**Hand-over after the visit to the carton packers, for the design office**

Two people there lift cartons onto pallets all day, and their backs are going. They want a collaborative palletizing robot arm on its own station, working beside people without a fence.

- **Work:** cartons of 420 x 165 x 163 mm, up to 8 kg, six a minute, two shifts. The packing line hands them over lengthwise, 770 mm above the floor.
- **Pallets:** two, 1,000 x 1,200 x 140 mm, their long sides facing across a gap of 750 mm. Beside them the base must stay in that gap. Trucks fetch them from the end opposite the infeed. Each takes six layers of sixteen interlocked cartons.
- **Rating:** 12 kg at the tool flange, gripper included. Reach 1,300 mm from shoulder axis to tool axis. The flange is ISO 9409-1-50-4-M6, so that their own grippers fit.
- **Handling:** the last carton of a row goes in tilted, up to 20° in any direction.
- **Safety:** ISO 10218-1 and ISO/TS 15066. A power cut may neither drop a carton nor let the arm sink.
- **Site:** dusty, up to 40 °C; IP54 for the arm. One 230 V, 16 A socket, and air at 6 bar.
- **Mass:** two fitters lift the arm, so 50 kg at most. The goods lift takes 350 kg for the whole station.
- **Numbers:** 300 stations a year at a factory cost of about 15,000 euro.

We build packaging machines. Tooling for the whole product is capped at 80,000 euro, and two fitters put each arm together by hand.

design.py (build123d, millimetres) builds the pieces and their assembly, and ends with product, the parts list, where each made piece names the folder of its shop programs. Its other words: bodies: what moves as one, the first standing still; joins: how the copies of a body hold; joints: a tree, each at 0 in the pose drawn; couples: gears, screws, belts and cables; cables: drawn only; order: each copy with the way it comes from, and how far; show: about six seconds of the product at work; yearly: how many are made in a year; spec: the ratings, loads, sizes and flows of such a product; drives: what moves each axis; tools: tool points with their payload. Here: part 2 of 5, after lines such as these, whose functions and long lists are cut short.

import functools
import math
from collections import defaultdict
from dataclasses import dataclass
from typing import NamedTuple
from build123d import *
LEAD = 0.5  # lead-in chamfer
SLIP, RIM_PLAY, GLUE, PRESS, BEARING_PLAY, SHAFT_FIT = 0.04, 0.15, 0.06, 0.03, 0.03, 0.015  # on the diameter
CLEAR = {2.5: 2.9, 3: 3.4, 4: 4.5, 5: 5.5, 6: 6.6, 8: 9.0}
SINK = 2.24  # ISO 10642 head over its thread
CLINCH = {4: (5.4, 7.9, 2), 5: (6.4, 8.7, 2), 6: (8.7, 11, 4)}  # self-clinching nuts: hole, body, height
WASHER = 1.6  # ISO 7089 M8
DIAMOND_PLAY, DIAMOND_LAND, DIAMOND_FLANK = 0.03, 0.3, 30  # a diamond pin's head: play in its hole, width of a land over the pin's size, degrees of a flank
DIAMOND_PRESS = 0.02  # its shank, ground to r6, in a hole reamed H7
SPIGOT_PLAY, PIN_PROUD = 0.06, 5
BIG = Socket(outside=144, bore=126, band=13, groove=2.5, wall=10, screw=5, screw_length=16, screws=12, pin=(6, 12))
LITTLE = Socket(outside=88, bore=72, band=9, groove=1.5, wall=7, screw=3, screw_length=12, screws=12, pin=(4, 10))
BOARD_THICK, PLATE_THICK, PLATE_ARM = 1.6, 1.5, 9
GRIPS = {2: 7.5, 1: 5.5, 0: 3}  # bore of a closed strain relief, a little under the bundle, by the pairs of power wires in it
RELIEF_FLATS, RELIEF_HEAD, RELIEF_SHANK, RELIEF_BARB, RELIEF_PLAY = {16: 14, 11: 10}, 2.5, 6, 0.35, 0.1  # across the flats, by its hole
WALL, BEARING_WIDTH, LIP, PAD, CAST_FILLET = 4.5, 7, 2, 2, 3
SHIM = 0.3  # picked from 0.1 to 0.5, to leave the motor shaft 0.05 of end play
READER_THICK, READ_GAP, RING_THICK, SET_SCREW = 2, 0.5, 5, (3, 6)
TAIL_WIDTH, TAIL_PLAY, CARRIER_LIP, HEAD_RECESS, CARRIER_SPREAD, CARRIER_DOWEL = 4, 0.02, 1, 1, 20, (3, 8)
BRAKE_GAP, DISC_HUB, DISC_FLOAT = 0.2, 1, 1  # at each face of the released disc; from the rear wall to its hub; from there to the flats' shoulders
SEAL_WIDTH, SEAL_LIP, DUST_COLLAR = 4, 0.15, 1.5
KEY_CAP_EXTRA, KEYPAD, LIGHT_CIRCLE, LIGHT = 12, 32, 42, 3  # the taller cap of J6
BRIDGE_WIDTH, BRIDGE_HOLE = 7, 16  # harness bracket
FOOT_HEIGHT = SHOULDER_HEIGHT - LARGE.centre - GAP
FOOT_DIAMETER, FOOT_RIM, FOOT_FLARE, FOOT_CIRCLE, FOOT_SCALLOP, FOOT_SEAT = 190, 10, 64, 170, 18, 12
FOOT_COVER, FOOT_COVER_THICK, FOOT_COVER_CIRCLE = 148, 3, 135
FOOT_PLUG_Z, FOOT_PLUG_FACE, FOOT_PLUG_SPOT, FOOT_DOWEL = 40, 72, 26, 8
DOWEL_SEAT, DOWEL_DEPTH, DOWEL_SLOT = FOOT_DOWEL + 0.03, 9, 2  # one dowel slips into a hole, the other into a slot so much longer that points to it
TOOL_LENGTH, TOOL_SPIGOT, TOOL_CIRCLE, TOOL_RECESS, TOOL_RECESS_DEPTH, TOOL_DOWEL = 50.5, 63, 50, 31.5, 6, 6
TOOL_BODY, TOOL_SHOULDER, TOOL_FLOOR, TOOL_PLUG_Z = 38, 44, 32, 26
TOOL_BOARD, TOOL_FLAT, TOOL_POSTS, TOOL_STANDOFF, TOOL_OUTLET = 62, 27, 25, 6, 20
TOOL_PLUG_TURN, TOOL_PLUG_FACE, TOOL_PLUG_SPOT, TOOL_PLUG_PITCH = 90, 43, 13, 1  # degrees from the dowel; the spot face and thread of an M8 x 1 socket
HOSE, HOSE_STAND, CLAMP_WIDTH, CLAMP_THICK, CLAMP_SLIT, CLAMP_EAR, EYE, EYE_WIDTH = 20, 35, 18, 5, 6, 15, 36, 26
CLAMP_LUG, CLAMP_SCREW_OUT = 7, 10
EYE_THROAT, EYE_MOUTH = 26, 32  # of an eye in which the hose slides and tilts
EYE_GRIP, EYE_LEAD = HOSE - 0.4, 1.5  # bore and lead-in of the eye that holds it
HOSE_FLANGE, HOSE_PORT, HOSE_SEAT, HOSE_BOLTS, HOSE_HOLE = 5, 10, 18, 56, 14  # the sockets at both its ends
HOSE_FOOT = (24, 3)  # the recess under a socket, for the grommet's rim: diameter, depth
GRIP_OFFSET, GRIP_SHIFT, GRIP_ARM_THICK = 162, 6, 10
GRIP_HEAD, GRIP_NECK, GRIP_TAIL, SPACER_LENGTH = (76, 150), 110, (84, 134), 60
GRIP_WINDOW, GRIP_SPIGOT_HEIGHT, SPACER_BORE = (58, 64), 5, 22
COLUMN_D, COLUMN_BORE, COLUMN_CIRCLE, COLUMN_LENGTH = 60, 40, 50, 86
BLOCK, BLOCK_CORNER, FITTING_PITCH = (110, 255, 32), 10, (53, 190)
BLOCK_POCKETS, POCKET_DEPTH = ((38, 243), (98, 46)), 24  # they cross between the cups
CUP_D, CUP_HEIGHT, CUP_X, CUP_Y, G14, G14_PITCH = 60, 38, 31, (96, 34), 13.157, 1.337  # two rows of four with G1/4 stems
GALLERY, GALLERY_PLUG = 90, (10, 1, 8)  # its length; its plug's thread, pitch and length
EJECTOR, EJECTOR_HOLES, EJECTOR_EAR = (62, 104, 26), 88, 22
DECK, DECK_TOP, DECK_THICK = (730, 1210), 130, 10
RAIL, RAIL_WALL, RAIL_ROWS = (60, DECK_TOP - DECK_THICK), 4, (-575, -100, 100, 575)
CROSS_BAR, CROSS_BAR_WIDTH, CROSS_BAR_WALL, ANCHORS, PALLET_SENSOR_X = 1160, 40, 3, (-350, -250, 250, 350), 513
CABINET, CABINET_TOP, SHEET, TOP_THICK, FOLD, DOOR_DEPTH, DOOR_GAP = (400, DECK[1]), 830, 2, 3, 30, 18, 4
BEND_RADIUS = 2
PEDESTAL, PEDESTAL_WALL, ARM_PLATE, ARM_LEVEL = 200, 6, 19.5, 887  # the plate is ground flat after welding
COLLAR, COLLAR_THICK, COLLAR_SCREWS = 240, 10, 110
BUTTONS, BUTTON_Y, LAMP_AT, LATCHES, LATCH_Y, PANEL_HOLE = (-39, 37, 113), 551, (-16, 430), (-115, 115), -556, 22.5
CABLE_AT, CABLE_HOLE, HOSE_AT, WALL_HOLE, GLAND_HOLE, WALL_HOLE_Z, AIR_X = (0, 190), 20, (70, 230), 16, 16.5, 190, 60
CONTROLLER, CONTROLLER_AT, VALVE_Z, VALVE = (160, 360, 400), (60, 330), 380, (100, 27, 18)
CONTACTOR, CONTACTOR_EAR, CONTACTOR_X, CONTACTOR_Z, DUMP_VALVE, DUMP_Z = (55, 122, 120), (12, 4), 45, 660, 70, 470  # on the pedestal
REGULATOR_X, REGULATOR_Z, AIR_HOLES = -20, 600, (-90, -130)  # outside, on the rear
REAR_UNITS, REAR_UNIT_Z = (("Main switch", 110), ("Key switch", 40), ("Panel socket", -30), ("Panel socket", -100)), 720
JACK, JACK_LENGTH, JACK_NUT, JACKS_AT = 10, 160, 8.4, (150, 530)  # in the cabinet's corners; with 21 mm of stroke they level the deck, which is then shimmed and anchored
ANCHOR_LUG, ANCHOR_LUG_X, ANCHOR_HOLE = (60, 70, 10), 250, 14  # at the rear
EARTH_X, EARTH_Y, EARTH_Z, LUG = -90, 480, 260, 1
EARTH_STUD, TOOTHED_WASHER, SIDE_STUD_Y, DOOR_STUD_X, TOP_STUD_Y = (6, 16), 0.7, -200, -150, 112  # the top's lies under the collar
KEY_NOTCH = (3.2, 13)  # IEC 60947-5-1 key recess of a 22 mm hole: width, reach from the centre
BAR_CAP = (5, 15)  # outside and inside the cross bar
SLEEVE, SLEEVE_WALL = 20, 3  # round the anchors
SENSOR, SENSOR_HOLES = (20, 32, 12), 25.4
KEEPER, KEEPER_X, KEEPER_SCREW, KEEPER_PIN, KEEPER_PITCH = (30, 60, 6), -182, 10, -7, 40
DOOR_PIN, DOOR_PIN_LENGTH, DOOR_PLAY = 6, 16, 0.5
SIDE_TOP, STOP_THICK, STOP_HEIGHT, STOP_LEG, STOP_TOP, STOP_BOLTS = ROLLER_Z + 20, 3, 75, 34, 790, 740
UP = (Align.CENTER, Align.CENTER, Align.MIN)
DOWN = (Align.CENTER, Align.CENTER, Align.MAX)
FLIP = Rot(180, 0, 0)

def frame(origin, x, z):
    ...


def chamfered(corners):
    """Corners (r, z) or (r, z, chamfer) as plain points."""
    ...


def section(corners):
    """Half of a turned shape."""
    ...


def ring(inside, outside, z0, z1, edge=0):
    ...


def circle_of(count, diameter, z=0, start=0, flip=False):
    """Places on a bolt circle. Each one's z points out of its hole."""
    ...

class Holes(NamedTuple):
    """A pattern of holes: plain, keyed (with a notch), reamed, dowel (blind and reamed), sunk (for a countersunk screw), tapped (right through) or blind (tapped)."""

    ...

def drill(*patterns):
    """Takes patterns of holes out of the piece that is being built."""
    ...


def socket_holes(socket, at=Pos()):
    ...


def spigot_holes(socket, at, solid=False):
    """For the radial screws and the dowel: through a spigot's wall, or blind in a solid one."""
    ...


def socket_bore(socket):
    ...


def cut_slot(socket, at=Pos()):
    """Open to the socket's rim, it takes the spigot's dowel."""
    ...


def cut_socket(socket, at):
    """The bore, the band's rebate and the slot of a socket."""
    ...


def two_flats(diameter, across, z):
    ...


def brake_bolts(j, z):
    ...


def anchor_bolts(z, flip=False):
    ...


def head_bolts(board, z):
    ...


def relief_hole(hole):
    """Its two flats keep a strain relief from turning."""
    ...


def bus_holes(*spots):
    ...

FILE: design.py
def make_wave_generator(j):
    """Its hub stops on the motor shaft's end, and holds the shaft seal."""
    outside, end, (seal, width) = j.flex / 2 - 1.2, j.z_reducer - 1, j.shaft_seal
    with BuildPart() as cam:
        revolve(ring(0, 2 * outside, j.z_cam, end, 0.3), Axis.Z)
        revolve(ring(seal, j.nose + 4, j.z_cam - width - 1, j.z_cam), Axis.Z)
        revolve(ring(1.6 * outside, 1.86 * outside, end - 1, end), Axis.Z, mode=Mode.SUBTRACT)  # the thin ball bearing's cage
        extrude(two_flats(j.nose, j.flats, j.z_cam), end - j.z_cam, mode=Mode.SUBTRACT)
    return cam.part


def make_stator(j):
    outside, bore, stack, winding = j.motor
    with BuildPart() as stator:
        revolve(ring(bore + 2, outside - 5, j.z_stack - winding, j.z_stack_end + winding, 1.5), Axis.Z)
        with Locations(*circle_of(j.coils, 0, j.z_stack - winding, 180 / j.coils)):
            Box(outside / 2, 1.5, stack + 2 * winding, align=(Align.MIN, Align.CENTER, Align.MIN), mode=Mode.SUBTRACT)
        revolve(ring(bore, outside - GLUE, j.z_stack, j.z_stack_end, LEAD), Axis.Z)
    return stator.part


def make_rotor(j):
    inside, outside = j.barrel / 2, j.motor[1] / 2 - 0.5
    with BuildPart() as rotor:
        revolve(section([(inside, j.z_stack), (outside, j.z_stack), (outside, j.z_stack_end), (inside, j.z_stack_end, LEAD)]), Axis.Z)
        with Locations(*circle_of(j.magnets, 2 * outside, j.z_stack)):
            Box(4, 1.5, j.motor[2], align=UP, mode=Mode.SUBTRACT)
    return rotor.part


def make_bearing_ring(size, outer, width=BEARING_WIDTH):
    _, bore, outside = size
    split, edge = (2, LEAD) if width == BEARING_WIDTH else (1.5, 0.2)
    with BuildPart() as bearing:
        if outer:
            revolve(ring(bore + 2 * split, outside, 0, width, edge), Axis.Z)
        else:
            revolve(section([(bore / 2, 0, edge), (bore / 2 + split - 0.1, 0), (bore / 2 + split - 0.1, width), (bore / 2, width, edge)]), Axis.Z)
    return bearing.part


def make_shim(j):
    with BuildPart() as shim:
        revolve(ring(j.bearing[2] - 2 * LIP, j.bearing[2] - 0.1, j.z_reducer + LIP - SHIM, j.z_reducer + LIP), Axis.Z)
    return shim.part


def make_brake(j):
    """Pressure plate, armature, springs and coil."""
    with BuildPart() as brake:
        revolve(ring(j.nose + 6, j.brake[0], j.z_rear, j.z_encoder, 0.3), Axis.Z)
        revolve(ring(0, j.brake[2] - 5, j.z_rear + 2 - BRAKE_GAP, j.z_rear + 5 + BRAKE_GAP), Axis.Z, mode=Mode.SUBTRACT)
        drill(Holes(brake_bolts(j, j.z_encoder), "plain", CLEAR[3], j.brake[1]))
    return brake.part


def make_brake_disc(j):
    """It slides on the motor shaft's flats, so that the armature presses it on the fixed plate; drawn released."""
    with BuildPart() as disc:
        revolve(ring(0, j.brake[2] - 6, j.z_rear + 2, j.z_rear + 5), Axis.Z)
        revolve(ring(0, j.nose + 5, j.z_rear + DISC_HUB, j.z_rear + 10), Axis.Z)
        extrude(two_flats(j.nose, j.flats, j.z_rear), 11, mode=Mode.SUBTRACT)
    return disc.part


def make_motor_encoder(j):
    with BuildPart() as reader:
        revolve(ring(j.nose + 2, j.brake[0], j.z_encoder, j.z_encoder + READER_THICK), Axis.Z)
        drill(Holes(brake_bolts(j, j.z_encoder + READER_THICK), "plain", CLEAR[3], READER_THICK))
    return reader.part


def ring_screws(j):
    """Where the set screws of the motor's and the output's encoder ring bear on their shafts, on the side where the housing's rim is low."""
    seats = ((j.flats - GLUE, j.z_track), (j.tube_seat - TAIL_PLAY, j.z_ring))
    return [Pos(-across / 2, 0, z + RING_THICK / 2) * Rot(0, -90, 0) for across, z in seats]


def ring_thread(j, k):
    """Mouth and depth."""
    place, radius = ring_screws(j)[k], (j.brake[2] / 2 - 4, j.board.track)[k]
    depth = radius + place.position.X
    return place * Pos(0, 0, depth), depth


def make_motor_encoder_ring(j):
    mouth, depth = ring_thread(j, 0)
    with BuildPart() as track:
        revolve(ring(0, j.brake[2] - 8, j.z_track, j.z_tail, 0.3), Axis.Z)
        extrude(two_flats(j.track_seat, j.flats, j.z_track), RING_THICK, mode=Mode.SUBTRACT)
        drill(Holes([mouth], "plain", SET_SCREW[0], depth + 1))
    return track.part


def make_output_encoder(j):
    """It closes the tail bearing's seat."""
    with BuildPart() as head:
        revolve(ring(j.tail_bearing[2] - 2 * CARRIER_LIP, 2 * j.board.head - SLIP, j.z_head, j.z_head + READER_THICK), Axis.Z)
        drill(Holes(head_bolts(j.board, j.z_head + READER_THICK), "plain", CLEAR[2.5], READER_THICK))
    return head.part


def make_output_encoder_ring(j):
    """Its hub stands on the tail bearing's inner ring, which sets the read gap."""
    inside, outside, top, (mouth, depth) = j.tube_seat / 2, j.board.track, j.z_ring + RING_THICK, ring_thread(j, 1)
    with BuildPart() as track:
        revolve(section([(inside, j.z_head, 0.3), (inside + 1.2, j.z_head), (inside + 1.2, j.z_ring), (outside, j.z_ring), (outside, top), (inside, top)]), Axis.Z)
        drill(Holes([mouth], "plain", SET_SCREW[0], depth + 1))
    return track.part


def make_lip_seal(shaft, bore, width):
    """Its back lies in z = 0, and it opens toward +z; the lip is drawn free."""
    r, case = shaft / 2, bore / 2
    with BuildPart() as seal:
        revolve(section([
            (r + 0.3, 0), (case, 0), (case, width, 0.3), (case - 0.8, width), (case - 0.8, 0.8), (r + 1.2, 0.8), (r + 1.1, 1.9), (r + 0.4, 1.9),
            (r - SEAL_LIP, 1.2), (r + 0.3, 0.6)]), Axis.Z)
    return seal.part


def make_grommet(hole, sheet):
    """Its tapered lip goes through the sheet first."""
    r = hole / 2
    with BuildPart() as grommet:
        revolve(section([(r - 2, -2), (r - LEAD, -2), (r + 0.8, -LEAD), (r + 0.8, 0), (r, 0), (r, sheet), (r + 1.5, sheet), (r + 1.5, sheet + 1.5, LEAD), (r - 2, sheet + 1.5)]), Axis.Z)
    return grommet.part


def make_strain_relief(hole, pairs):
    """Its halves are shut on the wires with pliers, and the sheet's hole keeps them shut. Both mouths are flared; z = 0 on the sheet's far face."""
    bore, shank, head, top = GRIPS[pairs] / 2, (hole - RELIEF_PLAY) / 2, hole / 2 + 1.5, PLATE_THICK + RELIEF_HEAD
    with BuildPart() as relief:
        revolve(section([
            (bore, -RELIEF_SHANK, 1), (shank - LEAD, -RELIEF_SHANK), (hole / 2 + RELIEF_BARB, 0), (shank, 0), (shank, PLATE_THICK), (head, PLATE_THICK), (head, top, LEAD),
            (bore + 2, top), (bore + LEAD, top - 2), (bore, 0)]), Axis.Z)
        with Locations(*circle_of(2, RELIEF_FLATS[hole] - RELIEF_PLAY, PLATE_THICK)):
            Box(hole, hole, PLATE_THICK + RELIEF_SHANK, align=(Align.MIN, Align.CENTER, Align.MAX), mode=Mode.SUBTRACT)
        Box(hole, 0.8, 3 * RELIEF_SHANK, align=(Align.MIN, Align.CENTER, Align.CENTER), mode=Mode.SUBTRACT)
    return relief.part


STUD = 6


def standoff_thread(length):
    return min(8, length - 1.5)


def make_standoff(length):
    with BuildPart() as standoff:
        with BuildSketch():
            RegularPolygon(2.75, 6, major_radius=False, rotation=30)
        extrude(amount=length)
        Cylinder(1.5, STUD, align=DOWN)
        drill(Holes([Pos(0, 0, length)], "plain", 3, standoff_thread(length)))
    return standoff.part


# ---------------------------------------------------------------- standard fasteners
def make_screw(standard, size, length):
    r, cap = size / 2, {2.5: 2.25, 3: 2.75, 4: 3.5, 5: 4.25, 6: 5, 8: 6.5}[size]
    head, top = {
        "ISO4762": ([(r, 0), (cap, 0), (cap, size, 0.1 * size), (0, size)], size),
        "ISO7380": ([(r, 0), (0.95 * size, 0), (0.95 * size, 0.1 * size), (0.75 * size, 0.36 * size), (0.42 * size, 0.55 * size), (0, 0.55 * size)], 0.55 * size),
        "ISO10642": ([(r, r - SINK * r), (SINK * r, 0), (0, 0)], 0),
    }[standard]
    with BuildPart() as screw:
        revolve(section([(0, -length), (r, -length, 0.1 * size), *head]), Axis.Z)
        with BuildSketch(Plane.XY.offset(top)):
            RegularPolygon((0.4 if standard == "ISO4762" else 0.31) * size, 6, major_radius=False)
        extrude(amount=-0.42 * size, mode=Mode.SUBTRACT)
    return screw.part


def make_set_screw(size, length):
    with BuildPart() as screw:
        revolve(section([(0, -length), (size / 2, -length, 0.12 * size), (size / 2, 0), (0, 0)]), Axis.Z)
        with BuildSketch():
            RegularPolygon(size / 4, 6, major_radius=False)
        extrude(amount=-0.7 * size, mode=Mode.SUBTRACT)
    return screw.part


def make_jack_screw():
    with BuildPart() as screw:
        with BuildSketch():
            RegularPolygon(8, 6, major_radius=False)
        extrude(amount=6.4)
        revolve(section([(0, -JACK_LENGTH), (JACK / 2, -JACK_LENGTH, 0.6), (JACK / 2, 0), (0, 0)]), Axis.Z)
    return screw.part


def make_nut(size):
    across, height = {4: (7, 3.2), 6: (10, 5.2), 10: (16, JACK_NUT), 16: (24, 8), 22: (27, 6)}[size]
    with BuildPart() as nut:
        with BuildSketch():
            RegularPolygon(across / 2, 6, major_radius=False)
            Circle(size / 2, mode=Mode.SUBTRACT)
        extrude(amount=height)
    return nut.part


def make_lock_nut():
    with BuildPart() as nut:
        add(make_nut(4))
        revolve(section([(2, 3.2), (3.3, 3.2), (2.8, 5), (2, 5)]), Axis.Z)
    return nut.part


def make_clinch_nut(size):
    shank, body, height = CLINCH[size]
    with BuildPart() as nut:
        revolve(section([(size / 2, -0.9), (shank / 2, -0.9), (shank / 2, 0), (body / 2, 0), (body / 2, height), (size / 2, height)]), Axis.Z)
    return nut.part


def make_washer():
    with BuildPart() as washer:
        revolve(ring(8.4, 16, 0, WASHER), Axis.Z)
    return washer.part


def make_dowel(size, length):
    with BuildPart() as dowel:
        revolve(ring(0, size, 0, length, 0.1 * size), Axis.Z)
    return dowel.part


def make_diamond_pin(size):
    """The head, then as long a shank that is pressed in. Only two lands bear, toward y: it clocks a flange and leaves the centring to the pilot."""
    shank, head, land, slope = (size + DIAMOND_PRESS) / 2, (size - DIAMOND_PLAY) / 2, DIAMOND_LAND * size / 2, math.tan(math.radians(DIAMOND_FLANK))
    tip = math.sqrt(head**2 - land**2) + land / slope
    with BuildPart() as pin:
        revolve(section([(0, 0), (head, 0, 0.1 * size), (head, size), (shank, size), (shank, 2 * size, 0.1 * size), (0, 2 * size)]), Axis.Z)
        with BuildSketch():
            Circle(size)
            Polygon((tip * slope, 0), (0, tip), (-tip * slope, 0), (0, -tip), align=None, mode=Mode.SUBTRACT)
        extrude(amount=size, mode=Mode.SUBTRACT)
    return pin.part


# ================================================================ links: z from the shoulder of the lower spigot
def link_ends(link):
    return [FLIP, Pos(0, 0, link.length)]


def spigot_profile(socket):
    """From the spigot's tip to the link's outside, in the socket's frame."""
    r = (socket.bore - SPIGOT_PLAY) / 2
    return [(r - LEAD, socket.spigot), (r, socket.spigot - LEAD), (r, 0), (socket.outside / 2, 0)]


def link_body(link, inset, first, last):
    """A waisted body of revolution, inset under the skin, between two runs of corners that begin and end on the axis."""
    (low, high), (a, b) = link.ends, link.lands
    start, end = (low.outside / 2 - inset, a), (high.outside / 2 - inset, link.length - b)
    with BuildPart() as body:
        with BuildSketch(Plane.XZ):
            with BuildLine():
                Polyline(end, *last, *first, start)
                Spline(start, (link.waist / 2 - inset, link.waist_at), end, tangents=[(-0.1, 1), (0, 1), (0.04, 1)])
            make_face()
        revolve(axis=Axis.Z)
    return body.part


def link_room(link, past=1):
    def mouth(socket):
        throat = socket.bore / 2 - socket.wall
        return [(0, socket.spigot + past), (throat, socket.spigot + past), (throat, -3), (socket.outside / 2 - link.wall, -20)]

    low, high = link.ends
    return link_body(link, link.wall, [(r, -z) for r, z in mouth(low)], [(r, link.length + z) for r, z in mouth(high)[::-1]])


def bridge_bolts(socket, z):
    return [Pos(0, side * (socket.bore - socket.wall - 1) / 2, z) for side in (1, -1)]


def link_holes(link):
    patterns = []
    for socket, at in zip(link.ends, link_ends(link)):
        patterns += [*spigot_holes(socket, at), Holes([at * place for place in bridge_bolts(socket, socket.spigot)], "blind", 3, 6)]
    return patterns


def make_link(link):
    low, high = link.ends
    first = [(0, -low.spigot), *[(r, -z) for r, z in spigot_profile(low)]]
    last = [*[(r, link.length + z) for r, z in spigot_profile(high)[::-1]], (0, link.length + high.spigot)]
    with BuildPart() as tube:
        add(link_body(link, 0, first, last))
        add(link_room(link), mode=Mode.SUBTRACT)
        drill(*link_holes(link))
    return tube.part


def make_relief_strap(bolts, hole):
    """A strip between two screws, with a strain relief's hole in its middle."""
    with BuildPart() as strap:
        with BuildSketch():
            SlotCenterPoint((0, 0), tuple(bolts[0].position)[:2], BRIDGE_WIDTH)
            Circle(hole / 2 + 4)
        extrude(amount=PLATE_THICK)
        extrude(relief_hole(hole), PLATE_THICK, mode=Mode.SUBTRACT)
        drill(Holes(bolts, "plain", CLEAR[3], PLATE_THICK))
    return strap.part


def make_harness_bracket(socket):
    return make_relief_strap(bridge_bolts(socket, PLATE_THICK), BRIDGE_HOLE)


def make_harness_anchor(hole):
    """It lies on an output flange, and turns the harness with it.."""
    return make_relief_strap(anchor_bolts(PLATE_THICK), hole)


def clamp_bolt(socket, side):
    """On the outer face of one of the two lugs."""
    return Pos(side * (CLAMP_SLIT / 2 + CLAMP_LUG), -socket.outside / 2 - CLAMP_SCREW_OUT, 0) * Rot(0, 90 * side, 0)


def sliding_bore():
    """Flared both ways, so that the hose's corrugations meet no edge."""
    end = EYE_WIDTH / 2
    with BuildSketch(Plane.XZ) as bore:
        with BuildLine():
            flare = ThreePointArc((EYE_MOUTH / 2, -end), (EYE_THROAT / 2, 0), (EYE_MOUTH / 2, end))
            Polyline(flare @ 1, (0, end), (0, -end), flare @ 0)
        make_face()
    return bore.sketch


def gripping_bore():
    """It squeezes the crests of the hose."""
    r, end = EYE_GRIP / 2, EYE_WIDTH / 2
    return section([(0, -end), (r + EYE_LEAD, -end), (r, EYE_LEAD - end), (r, end - EYE_LEAD), (r + EYE_LEAD, end), (0, end)])


def make_hose_clamp(socket, grips=False):
    """A slit band round a link, with the hose's eye on its +x side."""
    r, across, down = socket.outside / 2, CLAMP_SLIT + 2 * CLAMP_LUG, (Align.CENTER, Align.MAX)
    eye, bore = Pos(r + HOSE_STAND, 0, 0), gripping_bore() if grips else sliding_bore()
    with BuildPart() as clamp:
        with BuildSketch():
            Circle(r + CLAMP_THICK)
            Rectangle(across, r + CLAMP_EAR, align=down)
            Rectangle(r + HOSE_STAND, HOSE - 4, align=(Align.MIN, Align.CENTER))
            Circle(r + 0.02, mode=Mode.SUBTRACT)
            Rectangle(CLAMP_SLIT, 2 * r, align=down, mode=Mode.SUBTRACT)
        extrude(amount=CLAMP_WIDTH / 2, both=True)
        with Locations(eye):
            Cylinder(EYE / 2, EYE_WIDTH)
        revolve(eye * bore, Axis.Z.located(eye), mode=Mode.SUBTRACT)
        drill(Holes([clamp_bolt(socket, 1)], "plain", CLEAR[4], across))
    return clamp.part


def hose_bolts(z):
    return circle_of(2, HOSE_BOLTS, z)


def make_hose_socket():
    """Its clip locks in the hose's corrugation; the air tube leaves straight on, or by the port at +y."""
    r = HOSE / 2 + 5
    with BuildPart() as socket:
        with BuildSketch():
            SlotCenterToCenter(HOSE_BOLTS, 14)
        extrude(amount=HOSE_FLANGE)
        Cylinder(r, 2 * HOSE_SEAT, align=UP)
        top = [Pos(0, 0, 2 * HOSE_SEAT)]
        drill(
            Holes(top, "plain", HOSE + 0.2, HOSE_SEAT), Holes(top, "plain", HOSE_HOLE, 2 * HOSE_SEAT), Holes([FLIP], "plain", *HOSE_FOOT),
            Holes([Pos(0, r, HOSE_PORT) * Rot(-90, 0, 0)], "plain", 9, r), Holes(hose_bolts(HOSE_FLANGE), "plain", CLEAR[4], HOSE_FLANGE))
    return socket.part


# ================================================================ foot: z = 0 on the mounting face
FOOT_END = Pos(0, 0, FOOT_HEIGHT) * FLIP
FOOT_PLUG = Pos(0, FOOT_PLUG_FACE, FOOT_PLUG_Z) * Rot(-90, 0, 0)


def foot_body(first, last):
    """The flare, between two runs of corners that begin and end on the axis."""
    rim, neck = (FOOT_DIAMETER / 2 - 0.5, FOOT_RIM), (BIG.outside / 2, FOOT_FLARE)
    with BuildPart() as body:
        with BuildSketch(Plane.XZ):
            with BuildLine():
                Polyline(neck, *last, *first, rim)
                TangentArc(neck, rim, tangent=(0.04, -1))
            make_face()
        revolve(axis=Axis.Z)
    return body.part


def foot_bore():
    """From the mounting face: the cover's recess and the cable room."""
    return [(FOOT_COVER / 2 + LEAD, 0), (FOOT_COVER / 2, LEAD), (FOOT_COVER / 2, FOOT_COVER_THICK + 0.5), (BIG.throat / 2, FOOT_COVER_THICK + 0.5), (BIG.throat / 2, FOOT_HEIGHT - BIG.depth)]


def foot_bolts(z):
    return circle_of(4, FOOT_CIRCLE, z, 45)


def foot_dowels(z, flip=False):
    return circle_of(2, FOOT_CIRCLE, z, flip=flip)


def foot_slot():
    with BuildSketch() as slot:
        with Locations(foot_dowels(0)[1]):
            SlotCenterToCenter(DOWEL_SLOT, DOWEL_SEAT)
    return slot.sketch


def foot_cover_screws(z):
    return circle_of(4, FOOT_COVER_CIRCLE, z, 22.5, flip=True)


def foot_holes():
    return [
        Holes(foot_bolts(FOOT_SEAT), "plain", CLEAR[8], FOOT_SEAT), Holes(foot_dowels(0, flip=True)[:1], "dowel", DOWEL_SEAT, DOWEL_DEPTH),
        Holes(foot_cover_screws(FOOT_COVER_THICK + 0.5), "blind", 4, 9), Holes([FOOT_PLUG], "tapped", 20, 13), socket_holes(BIG, FOOT_END)]


def make_foot():
    with BuildPart() as foot:
        add(foot_body([(0, 0), (FOOT_DIAMETER / 2, 0)], [(BIG.outside / 2, FOOT_HEIGHT), (0, FOOT_HEIGHT)]))
        revolve(section([(0, 0), *foot_bore(), (0, FOOT_HEIGHT - BIG.depth)]), Axis.Z, mode=Mode.SUBTRACT)
        cut_socket(BIG, FOOT_END)
        with Locations(*foot_bolts(FOOT_SEAT)):
            Cylinder(FOOT_SCALLOP / 2, FOOT_HEIGHT, align=UP, mode=Mode.SUBTRACT)
            Box(FOOT_SCALLOP, FOOT_SCALLOP, FOOT_HEIGHT, align=(Align.MIN, Align.CENTER, Align.MIN), mode=Mode.SUBTRACT)
        with Locations(FOOT_PLUG):
            Cylinder(FOOT_PLUG_SPOT / 2, 20, align=UP, mode=Mode.SUBTRACT)
        extrude(foot_slot(), DOWEL_DEPTH, mode=Mode.SUBTRACT)
        drill(*foot_holes())
        mouths = [edge for edge in foot.edges().group_by(Axis.Z)[0] if any((edge @ 0.5 - place.position).length < FOOT_DOWEL for place in foot_dowels(0))]
        chamfer(mouths, LEAD)
    return foot.part


def foot_cover_holes():
    return Holes(foot_cover_screws(0), "sunk", 4, FOOT_COVER_THICK)


def make_foot_cover():
    with BuildPart() as cover:
        Cylinder(FOOT_COVER / 2 - 0.5, FOOT_COVER_THICK, align=UP)
        drill(foot_cover_holes())
    return cover.part


def make_round_socket(thread, length, body, height):
    """A screwed-in panel socket with its keyed mouth."""
    with BuildPart() as socket:
        Cylinder(thread / 2, length, align=DOWN)
        Cylinder(body / 2, height, align=UP)
        with BuildSketch(Plane.XY.offset(height)):
            Circle(body / 3)
            with Locations((body / 3, 0)):
                Rectangle(body / 5, body / 8, mode=Mode.SUBTRACT)
        extrude(amount=-height / 2, mode=Mode.SUBTRACT)
    return socket.part


# ================================================================ tool flange: z from its rim to the tool face
TOOL_SIDE = Rot(0, 0, TOOL_PLUG_TURN)  # x points to the socket
TOOL_PLUG = TOOL_SIDE * Pos(TOOL_PLUG_FACE, 0, TOOL_PLUG_Z) * Rot(0, 90, 0)


def tool_flange_profile():
    """Outside, the inside from the rim, and the recess from the tool face."""
    body, spigot, recess = LITTLE.outside / 2, TOOL_SPIGOT / 2, TOOL_RECESS / 2
    outside = [
        (LITTLE.rebate / 2, 0), (LITTLE.rebate / 2, LITTLE.band), (body, LITTLE.band), (body, TOOL_BODY), (body - 4, TOOL_SHOULDER), (spigot, TOOL_SHOULDER),
        (spigot, TOOL_LENGTH - LEAD), (spigot - LEAD, TOOL_LENGTH)]
    inside = [*socket_bore(LITTLE), (LITTLE.throat / 2, TOOL_FLOOR), (0, TOOL_FLOOR)]
    floor = TOOL_LENGTH - TOOL_RECESS_DEPTH
    return outside, inside, [(recess + LEAD, TOOL_LENGTH), (recess, TOOL_LENGTH - LEAD), (recess, floor), (0, floor)]


def tool_bolts(z, flip=False):
    return circle_of(4, TOOL_CIRCLE, z, 45, flip)


def tool_posts(z, flip=True, turn=TOOL_PLUG_TURN):
    return circle_of(2, 2 * TOOL_POSTS, z, 90 + turn, flip)


def tool_flange_holes():
    return [
        Holes(tool_bolts(TOOL_LENGTH), "blind", 6, 12), Holes([Pos(TOOL_CIRCLE / 2, 0, TOOL_LENGTH)], "dowel", TOOL_DOWEL, 9),
        Holes(tool_posts(TOOL_FLOOR), "blind", 3, 7), Holes([TOOL_PLUG], "tapped", 8, 10, TOOL_PLUG_PITCH), socket_holes(LITTLE)]


def make_tool_flange():
    outside, inside, recess = tool_flange_profile()
    with BuildPart() as flange:
        revolve(section(outside + recess + inside[::-1]), Axis.Z)
        cut_slot(LITTLE)
        with Locations(TOOL_PLUG):
            Cylinder(TOOL_PLUG_SPOT / 2, 5, align=UP, mode=Mode.SUBTRACT)
        drill(*tool_flange_holes())
    return flange.part


def make_tool_board():
    with BuildPart() as pcb:
        Cylinder(TOOL_BOARD / 2, BOARD_THICK, align=UP)
        split(bisect_by=Plane.YZ.offset(TOOL_FLAT), keep=Keep.BOTTOM)
        drill(Holes(tool_posts(BOARD_THICK, False, 0), "plain", 3.2, BOARD_THICK), bus_holes((0, 0)))
    return pcb.part


def make_keypad():
    """The hand-guiding key in a ring of four function keys."""
    r = KEYPAD / 2
    with BuildPart() as keypad:
        revolve(section([(0, -7), (r - 0.05, -7), (r - 0.05, 0), (r + 1.5, 0), (r + 1.5, 2, 0.8), (8, 2), (8, 1.2), (7, 1.2), (7, 2.4, 0.5), (0, 2.4)]), Axis.Z)
        with Locations(*circle_of(4, 2 * r - 8, 2, 45)):
            Box(8, 0.8, 1, mode=Mode.SUBTRACT)
    return keypad.part


def make_light():
    with BuildPart() as light:
        revolve(section([(0, 0), (1.9, 0), (1.9, 1), (LIGHT / 2, 1), (LIGHT / 2, 3.66), (0, 3.66)]), Axis.Z)
        with Locations((0, 0, 3.66)):
            Sphere(LIGHT / 2)
        with GridLocations(2.5, 1, 2, 1):
            Box(0.5, 0.5, 4, align=DOWN)
    return light.part


# ================================================================ gripper
GRIP_CENTRE, GRIP_HOSE = Pos(-GRIP_OFFSET, GRIP_SHIFT, 0), Pos(-56, -44, 0)


def column_bolts(z, flip=False):
    return circle_of(4, COLUMN_CIRCLE, z, 45, flip)


def ejector_bolts(z):
    return [Pos(0, side * EJECTOR_HOLES / 2, z) for side in (1, -1)]

def gripper_arm_outline():
    with BuildSketch() as outline:
        Rectangle(*GRIP_HEAD)
        with Locations(GRIP_CENTRE):
            Rectangle(*GRIP_TAIL)
        Rectangle(GRIP_OFFSET, GRIP_NECK, align=(Align.MAX, Align.CENTER))
        fillet(outline.vertices(), 6)
        with Locations(((GRIP_TAIL[0] / 2 - GRIP_OFFSET - GRIP_HEAD[0] / 2) / 2, 0)):
            RectangleRounded(GRIP_WINDOW[0], GRIP_WINDOW[1], 8, mode=Mode.SUBTRACT)
    return outline.sketch


def gripper_arm_holes():
    thick = GRIP_ARM_THICK
    return [
        Holes(tool_bolts(0), "plain", CLEAR[6], thick), Holes([Pos(TOOL_CIRCLE / 2, 0, 0)], "reamed", TOOL_DOWEL, thick),
        Holes([GRIP_CENTRE * place for place in column_bolts(0)], "sunk", 5, thick),
        Holes([GRIP_CENTRE * place for place in ejector_bolts(0)] + [GRIP_HOSE * place for place in hose_bolts(0)], "tapped", 4, thick)]


def make_gripper_arm():
    with BuildPart() as arm:
        extrude(gripper_arm_outline(), GRIP_ARM_THICK, dir=(0, 0, -1))
        r = (TOOL_RECESS - SLIP) / 2
        revolve(section([(0, 0), (r, 0), (r, GRIP_SPIGOT_HEIGHT, 0.4), (0, GRIP_SPIGOT_HEIGHT)]), Axis.Z)
        drill(*gripper_arm_holes())
    return arm.part


def spacer_profile():
    """Outside from the spigot, and the recess for the arm's spigot; z = 0 on the tool flange."""
    spigot, body, recess = (TOOL_RECESS - SLIP) / 2, TOOL_SPIGOT / 2, TOOL_RECESS / 2
    end, floor = -SPACER_LENGTH, TOOL_RECESS_DEPTH - SPACER_LENGTH
    outside = chamfered([(spigot - 0.4, GRIP_SPIGOT_HEIGHT), (spigot, GRIP_SPIGOT_HEIGHT - 0.4), (spigot, 0), (body, 0, LEAD), (body, end)])
    return outside, [(recess + LEAD, end), (recess, end + LEAD), (recess, floor), (SPACER_BORE / 2, floor), (SPACER_BORE / 2, GRIP_SPIGOT_HEIGHT)]


def spacer_holes():
    dowel = Pos(TOOL_CIRCLE / 2, 0, 0)
    return [Holes(tool_bolts(0), "plain", CLEAR[6], SPACER_LENGTH), Holes([dowel, dowel * Pos(0, 0, -SPACER_LENGTH) * FLIP], "dowel", TOOL_DOWEL, 9)]


def make_gripper_spacer():
    outside, inside = spacer_profile()
    with BuildPart() as spacer:
        revolve(section(outside + inside), Axis.Z)
        drill(*spacer_holes())
    return spacer.part


def column_holes():
    return Holes(column_bolts(COLUMN_LENGTH) + column_bolts(0, flip=True), "blind", 5, 12)


def make_gripper_column():
    with BuildPart() as column:
        revolve(ring(COLUMN_BORE, COLUMN_D, 0, COLUMN_LENGTH, LEAD), Axis.Z)
        drill(column_holes())
    return column.part


def quarters(x, y, z):
    return [Pos(i * x, k * y, z) for k in (-1, 1) for i in (-1, 1)]


def cup_places():
    return [place for y in CUP_Y for place in quarters(CUP_X, y, 0)]


def fitting_places(z):
    return quarters(FITTING_PITCH[0] / 2, FITTING_PITCH[1] / 2, z)


def galleries():
    """Drilled from the block's ends, each joins a fitting to its two cups."""
    return [place * Rot(-math.copysign(90, place.position.Y), 0, 0) for place in quarters(CUP_X, BLOCK[1] / 2, BLOCK[2] / 2)]


def cup_block_holes():
    size, pitch, length = GALLERY_PLUG
    return [
        Holes([place * FLIP for place in cup_places()] + fitting_places(BLOCK[2]), "blind", G14, STEM + 2),
        Holes(galleries(), "blind", size, length + 2, pitch, GALLERY), Holes(column_bolts(BLOCK[2]), "plain", CLEAR[5], BLOCK[2] - POCKET_DEPTH)]


def make_cup_block():
    with BuildPart() as block:
        with BuildSketch():
            RectangleRounded(*BLOCK[:2], BLOCK_CORNER)
        extrude(amount=BLOCK[2])
        with BuildSketch():
            for pocket in BLOCK_POCKETS:
                RectangleRounded(*pocket, BLOCK_CORNER)
        extrude(amount=POCKET_DEPTH, mode=Mode.SUBTRACT)
        drill(*cup_block_holes())
    return block.part


STEM = 9  # of cups and fittings


def make_cup():
    """A bellows cup under its stem."""
    r, h = CUP_D / 2, CUP_HEIGHT
    with BuildPart() as cup:
        revolve(section([
            (3, STEM), (G14 / 2, STEM, 0.6), (G14 / 2, 0), (10, 0), (10, -10), (r - 2, -18), (r - 10, -26), (r, -h + 1), (r, -h), (r - 3, -h),
            (r - 13, -26), (r - 6, -19), (3, -12)]), Axis.Z)
    return cup.part


def make_fitting():
    with BuildPart() as fitting:
        with BuildSketch():
            RegularPolygon(9.5, 6, major_radius=False)
        extrude(amount=7)
        revolve(section([(0, -STEM), (G14 / 2, -STEM, 0.6), (G14 / 2, 0), (8.5, 0), (8.5, 17, 1.5), (5.5, 17), (5.5, 19), (7, 19), (7, 21), (0, 21)]), Axis.Z)
        Cylinder(3, 60, mode=Mode.SUBTRACT)
    return fitting.part


def ejector_ports():
    return [Pos(x * 16, y * 26, EJECTOR[2]) for y in (-1, 1) for x in (-1, 1)]


def make_ejector():
    """Venturi, valve and vacuum switch in one body, with its silencer."""
    with BuildPart() as ejector:
        Box(*EJECTOR, align=UP)
        fillet(ejector.edges().filter_by(Axis.Z), 6)
        with Locations(*ejector_ports(), Pos(20, 0, EJECTOR[2])):
            Cylinder(6.5, 6, align=UP)
        with Locations(Pos(-EJECTOR[0] / 2, 20, EJECTOR[2] / 2) * Rot(0, -90, 0)):
            Cylinder(11, 22, align=UP)
        drill(Holes(ejector_bolts(EJECTOR[2]), "plain", CLEAR[4], EJECTOR[2]), Holes(ejector_bolts(EJECTOR[2]), "plain", 8, EJECTOR[2] - EJECTOR_EAR))
    return ejector.part


# ================================================================ deck and pedestal
def make_box_tube(width, height, wall, length, *patterns):
    """Hollow section along z, from z = 0."""
    with BuildPart() as tube:
        with BuildSketch():
            RectangleRounded(width, height, 2 * wall)
            RectangleRounded(width - 2 * wall, height - 2 * wall, wall, mode=Mode.SUBTRACT)
        extrude(amount=length)
        drill(*patterns)
    return tube.part


def local(at, places):
    return [at.inverse() * place for place in places]


def sensor_bolts(at):
    return [at * Pos(0, side * SENSOR_HOLES / 2, 0) for side in (1, -1)]


CROSS_BAR_Y = -(DECK[1] + CROSS_BAR_WIDTH) / 2
CROSS_BAR_AT = frame((-CROSS_BAR / 2, CROSS_BAR_Y, RAIL[1] / 2), (0, 1, 0), (1, 0, 0))
PALLET_SENSORS = [Pos(side * PALLET_SENSOR_X, CROSS_BAR_Y, RAIL[1]) * Rot(0, 0, 90) for side in (-1, 1)]
DECK_RAIL = (*RAIL, RAIL_WALL, DECK[1])
DECK_TIE = (*RAIL, RAIL_WALL, DECK[0] - 2 * RAIL[0])
PEDESTAL_TUBE = (PEDESTAL, PEDESTAL, PEDESTAL_WALL, ARM_LEVEL - ARM_PLATE - DECK_TOP)
CROSS_BAR_TUBE = (CROSS_BAR_WIDTH, RAIL[1], CROSS_BAR_WALL, CROSS_BAR)


def cross_bar_holes():
    """For the anchors' sleeves, and the pallet sensors."""
    anchors = [Pos(x, CROSS_BAR_Y, RAIL[1]) for x in ANCHORS]
    bolts = [place for sensor in PALLET_SENSORS for place in sensor_bolts(sensor)]
    return [Holes(local(CROSS_BAR_AT, anchors), "plain", SLEEVE + 0.25, RAIL[1]), Holes(local(CROSS_BAR_AT, bolts), "tapped", 3, CROSS_BAR_WALL + 1)]


def make_bar_cap():
    """It closes an end of the cross bar; z = 0 on that end."""
    with BuildPart() as cap:
        with BuildSketch():
            RectangleRounded(CROSS_BAR_WIDTH, RAIL[1], 2 * CROSS_BAR_WALL)
        extrude(amount=BAR_CAP[0])
        chamfer(cap.edges().group_by(Axis.Z)[-1], BAR_CAP[0] - 1)
        with BuildSketch():
            RectangleRounded(CROSS_BAR_WIDTH - 2 * CROSS_BAR_WALL, RAIL[1] - 2 * CROSS_BAR_WALL, CROSS_BAR_WALL)
            offset(amount=-2, mode=Mode.SUBTRACT)
        extrude(amount=-BAR_CAP[1])
    return cap.part


def make_anchor_sleeve():
    """It takes an M12 anchor's pull through the hollow bar."""
    with BuildPart() as sleeve:
        revolve(ring(SLEEVE - 2 * SLEEVE_WALL, SLEEVE, 0, RAIL[1]), Axis.Z)
    return sleeve.part


VALVE_FRAME = frame((-PEDESTAL / 2, 0, VALVE_Z), (0, -1, 0), (-1, 0, 0))  # on the pedestal, behind the doors
DUMP_FRAME = Pos(0, 0, DUMP_Z - VALVE_Z) * VALVE_FRAME
CONTACTOR_FRAMES = [frame((side * CONTACTOR_X, PEDESTAL / 2, CONTACTOR_Z), (-1, 0, 0), (0, 1, 0)) for side in (1, -1)]
REGULATOR_FRAME = frame((REGULATOR_X, CABINET[1] / 2, REGULATOR_Z), (-1, 0, 0), (0, 1, 0))


def regulator_bolts(z):
    return [Pos(side * 28, 12, z) for side in (1, -1)]


def valve_bolts(z):
    return circle_of(2, 44, z)


def contactor_bolts(z):
    return [Pos(side * 18, side * (CONTACTOR[1] + CONTACTOR_EAR[0]) / 2, z) for side in (1, -1)]


def pedestal_holes():
    bolts = [at * place for at in (VALVE_FRAME, DUMP_FRAME) for place in valve_bolts(0)] + [at * place for at in CONTACTOR_FRAMES for place in contactor_bolts(0)]
    return Holes(local(Pos(0, 0, DECK_TOP), bolts), "tapped", 4, PEDESTAL_WALL)


def jacks(z):
    return [Pos(x * JACKS_AT[0], y * JACKS_AT[1], z) for x in (-1, 1) for y in (-1, 1)]


def make_anchor_lug():
    """y from its welded edge."""
    width, length, thick = ANCHOR_LUG
    with BuildPart() as lug:
        with BuildSketch() as outline:
            Rectangle(width, length, align=(Align.CENTER, Align.MIN))
            fillet(outline.vertices().group_by(Axis.Y)[-1], 12)
            with Locations((0, length - width / 2)):
                Circle(ANCHOR_HOLE / 2, mode=Mode.SUBTRACT)
        extrude(amount=thick)
    return lug.part


def keeper_pair(x, z):
    return [Pos(x, side * KEEPER_PITCH / 2, z) for side in (-1, 1)]


# Each door is screwed on at its outer edge. Where they meet, the top keeper's pins hold them, and at the foot a keeper outside and two pins inside.
TOP_KEEPER = Pos(KEEPER_X, 0, CABINET_TOP)
FOOT_KEEPER = Pos(-(CABINET[0] + KEEPER[0]) / 2 - DOOR_PLAY, 0, DECK_TOP) * Rot(0, 0, 180)
DOOR_STOP_X = -CABINET[0] / 2 + DOOR_DEPTH + DOOR_PLAY + DOOR_PIN / 2


def controller_bolts(z):
    return [Pos(x * (CONTROLLER[0] / 2 + 10), y * (CONTROLLER[1] / 2 - 30), z) for x in (-1, 1) for y in (-1, 1)]


def end_floor_bolts(side, z):
    return [Pos(x, side * (CABINET[1] / 2 - FOLD + 11), z) for x in (-130, 120)]


def side_floor_bolts(z):
    return [Pos(CABINET[0] / 2 - FOLD + 11, y, z) for y in (-450, 0, 550)]


def floor_plate_holes():
    bolts = end_floor_bolts(-1, DECK_THICK) + end_floor_bolts(1, DECK_THICK) + side_floor_bolts(DECK_THICK)
    bolts += [Pos(*CONTROLLER_AT) * place for place in controller_bolts(DECK_THICK)] + [Pos(EARTH_X, EARTH_Y, DECK_THICK)]
    keeper = local(Pos(0, 0, RAIL[1]), [FOOT_KEEPER * place for place in keeper_pair(KEEPER_SCREW, 0)])
    return [
        Holes(bolts, "tapped", 6, DECK_THICK), Holes(keeper, "tapped", 3, DECK_THICK), Holes(jacks(DECK_THICK), "tapped", JACK, DECK_THICK),
        Holes(keeper_pair(DOOR_STOP_X, DECK_THICK), "reamed", DOOR_PIN, DECK_THICK)]


def make_floor_plate():
    with BuildPart() as plate:
        with BuildSketch():
            RectangleRounded(*DECK, 5)
        extrude(amount=DECK_THICK)
        drill(*floor_plate_holes())
    return plate.part


def arm_plate_holes():
    return [Holes(foot_bolts(ARM_PLATE), "tapped", 8, ARM_PLATE), Holes(foot_dowels(ARM_PLATE), "reamed", FOOT_DOWEL, ARM_PLATE)]


def make_arm_plate():
    with BuildPart() as plate:
        with BuildSketch():
            RectangleRounded(PEDESTAL - 4, PEDESTAL - 4, 10)
        extrude(amount=ARM_PLATE)
        drill(*arm_plate_holes())
    return plate.part


# ================================================================ cabinet
class Panel(NamedTuple):
    """Bent sheet: its outer face lies in z = 0; legs are the flanges at +x, +y, -x and -y."""

    width: float
    height: float
    thick: float
    legs: tuple
    at: Location

    radius = property(lambda p: max(BEND_RADIUS, p.thick))

    def flat(self):
        """The part of the face that stays flat: x0, y0, x1, y1."""
        east, north, west, south = [(self.radius + self.thick) * bool(leg) for leg in self.legs]
        return west - self.width / 2, south - self.height / 2, self.width / 2 - east, self.height / 2 - north

    def folds(self):
        """For each flange its leg, the length of its bend, and a frame in the middle of that with x outward."""
        x0, y0, x1, y1 = self.flat()
        middles = [(x1, (y0 + y1) / 2), ((x0 + x1) / 2, y1), (x0, (y0 + y1) / 2), ((x0 + x1) / 2, y0)]
        return [(leg, x1 - x0 if k % 2 else y1 - y0, Pos(*middles[k]) * Rot(0, 0, 90 * k)) for k, leg in enumerate(self.legs) if leg]


def flange_section(panel, leg):
    inner, outer = panel.radius, panel.radius + panel.thick
    with BuildSketch(Plane.XZ) as sketch:
        with Locations((0, outer)):
            Circle(outer)
            Circle(inner, mode=Mode.SUBTRACT)
        Rectangle(outer, outer, align=Align.MIN, mode=Mode.INTERSECT)
        with Locations((inner, outer)):
            Rectangle(panel.thick, leg - outer, align=Align.MIN)
    return sketch.sketch


def make_panel(panel, patterns):
    x0, y0, x1, y1 = panel.flat()
    with BuildPart() as sheet:
        with Locations((x0, y0, 0)):
            Box(x1 - x0, y1 - y0, panel.thick, align=Align.MIN)
        for leg, length, at in panel.folds():
            extrude(at * flange_section(panel, leg), length / 2, both=True)
        drill(*patterns)
    return sheet.part


WALL_HEIGHT = CABINET_TOP - TOP_THICK - DECK_TOP
WALL_MIDDLE = DECK_TOP + WALL_HEIGHT / 2
END_LEFT, END_RIGHT = -CABINET[0] / 2 + DOOR_DEPTH + 2, CABINET[0] / 2 - FOLD - 2
INSIDE_LENGTH, DOOR_LAP = CABINET[1] - 2 * SHEET, 24
DOOR_WIDTH = (INSIDE_LENGTH - DOOR_GAP) / 2
ENDS = {
    side: Panel(END_RIGHT - END_LEFT, WALL_HEIGHT, SHEET, (0, FOLD, 0, FOLD), frame(((END_LEFT + END_RIGHT) / 2, side * CABINET[1] / 2, WALL_MIDDLE), (1, 0, 0), (0, -side, 0)))
    for side in (-1, 1)}
SIDE = Panel(INSIDE_LENGTH, WALL_HEIGHT, SHEET, (FOLD + DOOR_LAP, FOLD) * 2, frame((CABINET[0] / 2, 0, WALL_MIDDLE), (0, 1, 0), (-1, 0, 0)))
DOORS = {
    side: Panel(DOOR_WIDTH, WALL_HEIGHT, SHEET, (DOOR_DEPTH + DOOR_LAP, DOOR_DEPTH, DOOR_DEPTH, DOOR_DEPTH), frame((-CABINET[0] / 2, side * (DOOR_WIDTH + DOOR_GAP) / 2, WALL_MIDDLE), (0, side, 0), (1, 0, 0)))
    for side in (-1, 1)}
TOP_LEFT = END_LEFT + 2


def on_end(side, x, z, depth=0):
    """A place on the front (-1) or rear (1) of the cabinet."""
    return Pos(x, side * (CABINET[1] / 2 - depth), z) * Rot(-90 * side, 0, 0)


def corner_screws(side, x, depth=0):
    return [on_end(side, x, WALL_MIDDLE + dz, depth) for dz in (-270, 0, 270)]


DOOR_SCREW_X, SIDE_SCREW_X = END_LEFT + 11, END_RIGHT - 11


def top_screws(z):
    return [Pos(x, CABINET[1] / 2 - FOLD + 12, z) for x in (-130, 140)]


def stop_bolts(depth):
    return [on_end(-1, x, STOP_BOLTS, depth) for x in (-100, 100)]


def wall_grommets(side, depth=0):
    """Front: the leads of sensors and motor roller, and the gate's tubes. Rear: air from the regulator."""
    spots = [(x, WALL_HOLE_Z) for x in (0, AIR_X, -AIR_X)] if side < 0 else [(x, REGULATOR_Z) for x in AIR_HOLES]
    return [on_end(side, x, z, depth) for x, z in spots]


def rear_units(depth=0):
    return [on_end(1, x, REAR_UNIT_Z, depth) for _, x in REAR_UNITS]


def rear_clinches(depth=0):
    """For the top panel and the regulator."""
    return top_screws(CABINET_TOP - TOP_THICK - depth) + [REGULATOR_FRAME * place for place in regulator_bolts(-depth)]


def mains_gland(depth=0):
    return on_end(1, 0, WALL_HOLE_Z, depth)


# Each panel's earth stud, from its outer face inward
END_STUDS = {side: on_end(side, EARTH_X, EARTH_Z) * FLIP for side in (-1, 1)}
DOOR_STUDS = {side: DOORS[side].at * Pos(DOOR_STUD_X, 0) for side in (-1, 1)}
SIDE_STUD = frame((CABINET[0] / 2, SIDE_STUD_Y, EARTH_Z), (0, 1, 0), (-1, 0, 0))
TOP_STUD = frame((0, TOP_STUD_Y, CABINET_TOP), (0, 1, 0), (0, 0, -1))


def stud_hole(at, stud, thick=SHEET):
    return Holes(local(at, [stud * FLIP]), "plain", EARTH_STUD[0], thick)


def clinch_holes(at, size, places, thick):
    return Holes(local(at, places), "plain", CLINCH[size][0], thick)


def end_holes(side):
    at = ENDS[side].at
    patterns = [
        Holes(local(at, corner_screws(side, DOOR_SCREW_X) + corner_screws(side, SIDE_SCREW_X)), "plain", CLEAR[4], SHEET), stud_hole(at, END_STUDS[side]),
        Holes(local(at, wall_grommets(side)), "plain", WALL_HOLE, SHEET), Holes(local(at, end_floor_bolts(side, DECK_TOP + SHEET)), "plain", CLEAR[6], SHEET)]
    if side < 0:
        return patterns + [Holes(local(at, stop_bolts(0)), "plain", CLEAR[6], SHEET)]
    return patterns + [
        clinch_holes(at, 4, rear_clinches(), SHEET), Holes(local(at, [mains_gland()]), "plain", GLAND_HOLE, SHEET),
        Holes(local(at, rear_units()), "keyed", PANEL_HOLE, SHEET)]


def side_corners(depth):
    return corner_screws(-1, SIDE_SCREW_X, depth) + corner_screws(1, SIDE_SCREW_X, depth)


def side_holes():
    return [clinch_holes(SIDE.at, 4, side_corners(SHEET), SHEET), stud_hole(SIDE.at, SIDE_STUD), Holes(local(SIDE.at, side_floor_bolts(DECK_TOP + SHEET)), "plain", CLEAR[6], SHEET)]


def door_holes():
    """The keeper's hole is in both the top and the bottom flange, since the other door is this one upside down."""
    pins = [keeper_pair(KEEPER_X + KEEPER_PIN, z)[1] for z in (DECK_TOP + SHEET, CABINET_TOP - TOP_THICK)]
    return [
        clinch_holes(DOORS[1].at, 4, corner_screws(1, DOOR_SCREW_X, SHEET), SHEET), stud_hole(DOORS[1].at, DOOR_STUDS[1]),
        Holes(local(DOORS[1].at, pins), "plain", DOOR_PIN + 2 * DOOR_PLAY, SHEET)]


def collar_screws(z):
    steps = (-COLLAR_SCREWS, -COLLAR_SCREWS / 3, COLLAR_SCREWS / 3)
    return [Rot(0, 0, 90 * k) * Pos(along, -COLLAR_SCREWS, z) for k in range(4) for along in steps]


def top_holes():
    z = TOP_THICK
    panel = [Pos(x, BUTTON_Y, z) for x in BUTTONS] + [Pos(*LAMP_AT, z)] + [Pos(x, LATCH_Y, z) for x in LATCHES]
    return [
        Holes(panel, "keyed", PANEL_HOLE, z), Holes([Pos(*CABLE_AT, z), Pos(*HOSE_AT, z)], "plain", CABLE_HOLE, z), stud_hole(Pos(0, 0, CABINET_TOP - z), TOP_STUD, z),
        clinch_holes(Pos(), 5, collar_screws(z), z), clinch_holes(Pos(), 4, [Pos(*HOSE_AT) * place for place in hose_bolts(z)], z),
        Holes(keeper_pair(KEEPER_X + KEEPER_SCREW, z), "tapped", 3, z), Holes(top_screws(z), "sunk", 4, z)]


def make_top_panel():
    with BuildPart() as top:
        with BuildSketch():
            with Locations(((TOP_LEFT + CABINET[0] / 2) / 2, 0)):
                RectangleRounded(CABINET[0] / 2 - TOP_LEFT, CABINET[1], 3)
            RectangleRounded(PEDESTAL + 4, PEDESTAL + 4, 2 * PEDESTAL_WALL, mode=Mode.SUBTRACT)
        extrude(amount=TOP_THICK)
        drill(*top_holes())
    return top.part


def collar_holes():
    return Holes(collar_screws(COLLAR_THICK), "plain", CLEAR[5], COLLAR_THICK)


def make_collar():
    with BuildPart() as collar:
        with BuildSketch():
            RectangleRounded(COLLAR, COLLAR, 6)
            RectangleRounded(PEDESTAL + 2, PEDESTAL + 2, 2 * PEDESTAL_WALL, mode=Mode.SUBTRACT)
        extrude(amount=COLLAR_THICK)
        drill(collar_holes())
    return collar.part


def keeper_holes():
    z = KEEPER[2]
    return [Holes(keeper_pair(KEEPER_SCREW, z), "plain", CLEAR[3], z), Holes(keeper_pair(KEEPER_PIN, z), "reamed", DOOR_PIN, z)]


def make_door_keeper():
    with BuildPart() as keeper:
        with BuildSketch():
            RectangleRounded(*KEEPER[:2], 3)
        extrude(amount=KEEPER[2])
        drill(*keeper_holes())
    return keeper.part


PANEL_THREAD, PANEL_SHANK = 22, 16


def make_panel_unit(*head):
    """A button, switch, socket, lamp or latch for a 22.5 hole, by the corners of its head. Its nib lies in the hole's notch, so that it can't turn."""
    r = PANEL_THREAD / 2
    with BuildPart() as unit:
        revolve(section([(0, -40), (8, -40), (8, -PANEL_SHANK), (r, -PANEL_SHANK, 0.8), (r, 0), *head]), Axis.Z)
        Box(KEY_NOTCH[0] - 0.3, KEY_NOTCH[1] - 0.3, SHEET - 0.2, align=(Align.CENTER, Align.MIN, Align.MAX))
    return unit.part


BUTTON_HEAD = ((15, 0), (15, 9, 1.5), (11.5, 9), (11.5, 7), (11, 7), (11, 11, 1), (0, 11))
STOP_HEAD = ((15, 0), (15, 10, 1), (9, 10), (9, 16), (15, 16), (15, 24, 3), (0, 25))
LAMP_HEAD = ((15, 0), (15, 14), (14, 14), (14, 62, 5), (0, 62))
SWITCH_HEAD = ((24, 0), (24, 8, 1), (16, 8), (16, 26, 2), (0, 26))
KEY_HEAD = ((15, 0), (15, 12, 1.5), (9, 12), (9, 14), (0, 14))
SOCKET_HEAD = ((14, 0), (14, 4), (11, 4), (11, 16, 1), (8, 16), (8, 8), (0, 8))


def make_latch():
    with BuildPart() as latch:
        add(make_panel_unit((14, 0), (14, 5, 2), (9, 5), (9, 2), (8, 2), (8, 4), (0, 4)))
        with Locations(Pos(0, 0, 4) * Rot(0, 0, 45)):
            Box(16, 2.5, 4, mode=Mode.SUBTRACT)
    return latch.part


def make_latch_cam():
    """Its tongue grips under the front panel's flange."""
    with BuildPart() as cam:
        add(make_nut(PANEL_THREAD))
        with Locations((PANEL_THREAD / 2 + 1, 0, SHEET)):
            Box(CABINET[1] / 2 + LATCH_Y - 24, 12, 3, align=(Align.MIN, Align.CENTER, Align.MIN))
    return cam.part


def make_controller():
    with BuildPart() as controller:
        Box(*CONTROLLER, align=UP)
        fillet(controller.edges().filter_by(Axis.Y).group_by(Axis.Z)[-1], 6)
        Box(CONTROLLER[0] + 40, CONTROLLER[1], 3, align=UP)
        with Locations(*[Pos(-CONTROLLER[0] / 2, 0, z) for z in range(60, 200, 20)]):
            Box(4, CONTROLLER[1] - 80, 8, mode=Mode.SUBTRACT)
        drill(Holes(controller_bolts(3), "plain", CLEAR[6], 3))
    return controller.part


def make_sensor():
    """It looks along x."""
    with BuildPart() as sensor:
        Box(*SENSOR, align=UP)
        fillet(sensor.edges().filter_by(Axis.Z), 2)
        with Locations(Pos(SENSOR[0] / 2, 0, SENSOR[2] / 2) * Rot(0, 90, 0)):
            Cylinder(4, 1.5, align=UP)
        drill(Holes(sensor_bolts(Pos(0, 0, SENSOR[2])), "plain", CLEAR[3], SENSOR[2]))
    return sensor.part


# ---------------------------------------------------------------- mains and air
PLUG_D, PLUG_LENGTH, LUG_LENGTH, REGULATOR, REGULATOR_OUT = 37, 55, 20, 40, 23


def make_gland():
    with BuildPart() as gland:
        with BuildSketch():
            RegularPolygon(9.5, 6, major_radius=False)
        extrude(amount=3.5)
        revolve(section([(0, -8), (8, -8), (8, 0), (7.6, 0), (7.6, 5.5), (10.6, 5.5), (10.6, 19), (10, 20), (7.6, 25), (0, 25)]), Axis.Z)
        Cylinder(4.6, 60, mode=Mode.SUBTRACT)
    return gland.part


def make_mains_plug():
    """CEE 7/7, from the cord's end."""
    with BuildPart() as plug:
        revolve(section([(0, 0), (6, 0), (8, 18), (PLUG_D / 2, 28), (PLUG_D / 2, PLUG_LENGTH, 1), (0, PLUG_LENGTH)]), Axis.Z)
        with Locations(*circle_of(2, 19, PLUG_LENGTH)):
            Cylinder(2.4, 19, align=UP)
    return plug.part


def make_earth_lug():
    with BuildPart() as lug:
        Cylinder(6, LUG, align=UP)
        Box(10, 5, LUG, align=(Align.MIN, Align.CENTER, Align.MIN))
        with Locations(Pos(LUG_LENGTH, 0, 2.6) * Rot(0, 90, 0)):
            Cylinder(2.4, LUG_LENGTH - 9, align=DOWN)
        drill(Holes([Pos(0, 0, LUG)], "plain", 6.4, LUG))
    return lug.part


def make_earth_stud():
    size, length = EARTH_STUD
    with BuildPart() as stud:
        revolve(section([(0, 0), (size / 2, 0), (size / 2, length, 0.6), (0, length)]), Axis.Z)
    return stud.part


def make_toothed_washer():
    """Drawn flat, as it is tightened."""
    with BuildPart() as washer:
        revolve(ring(6.4, 11, 0, TOOTHED_WASHER), Axis.Z)
        with Locations(*circle_of(12, 11)):
            Box(2.4, 0.6, TOOTHED_WASHER, align=UP, mode=Mode.SUBTRACT)
    return washer.part
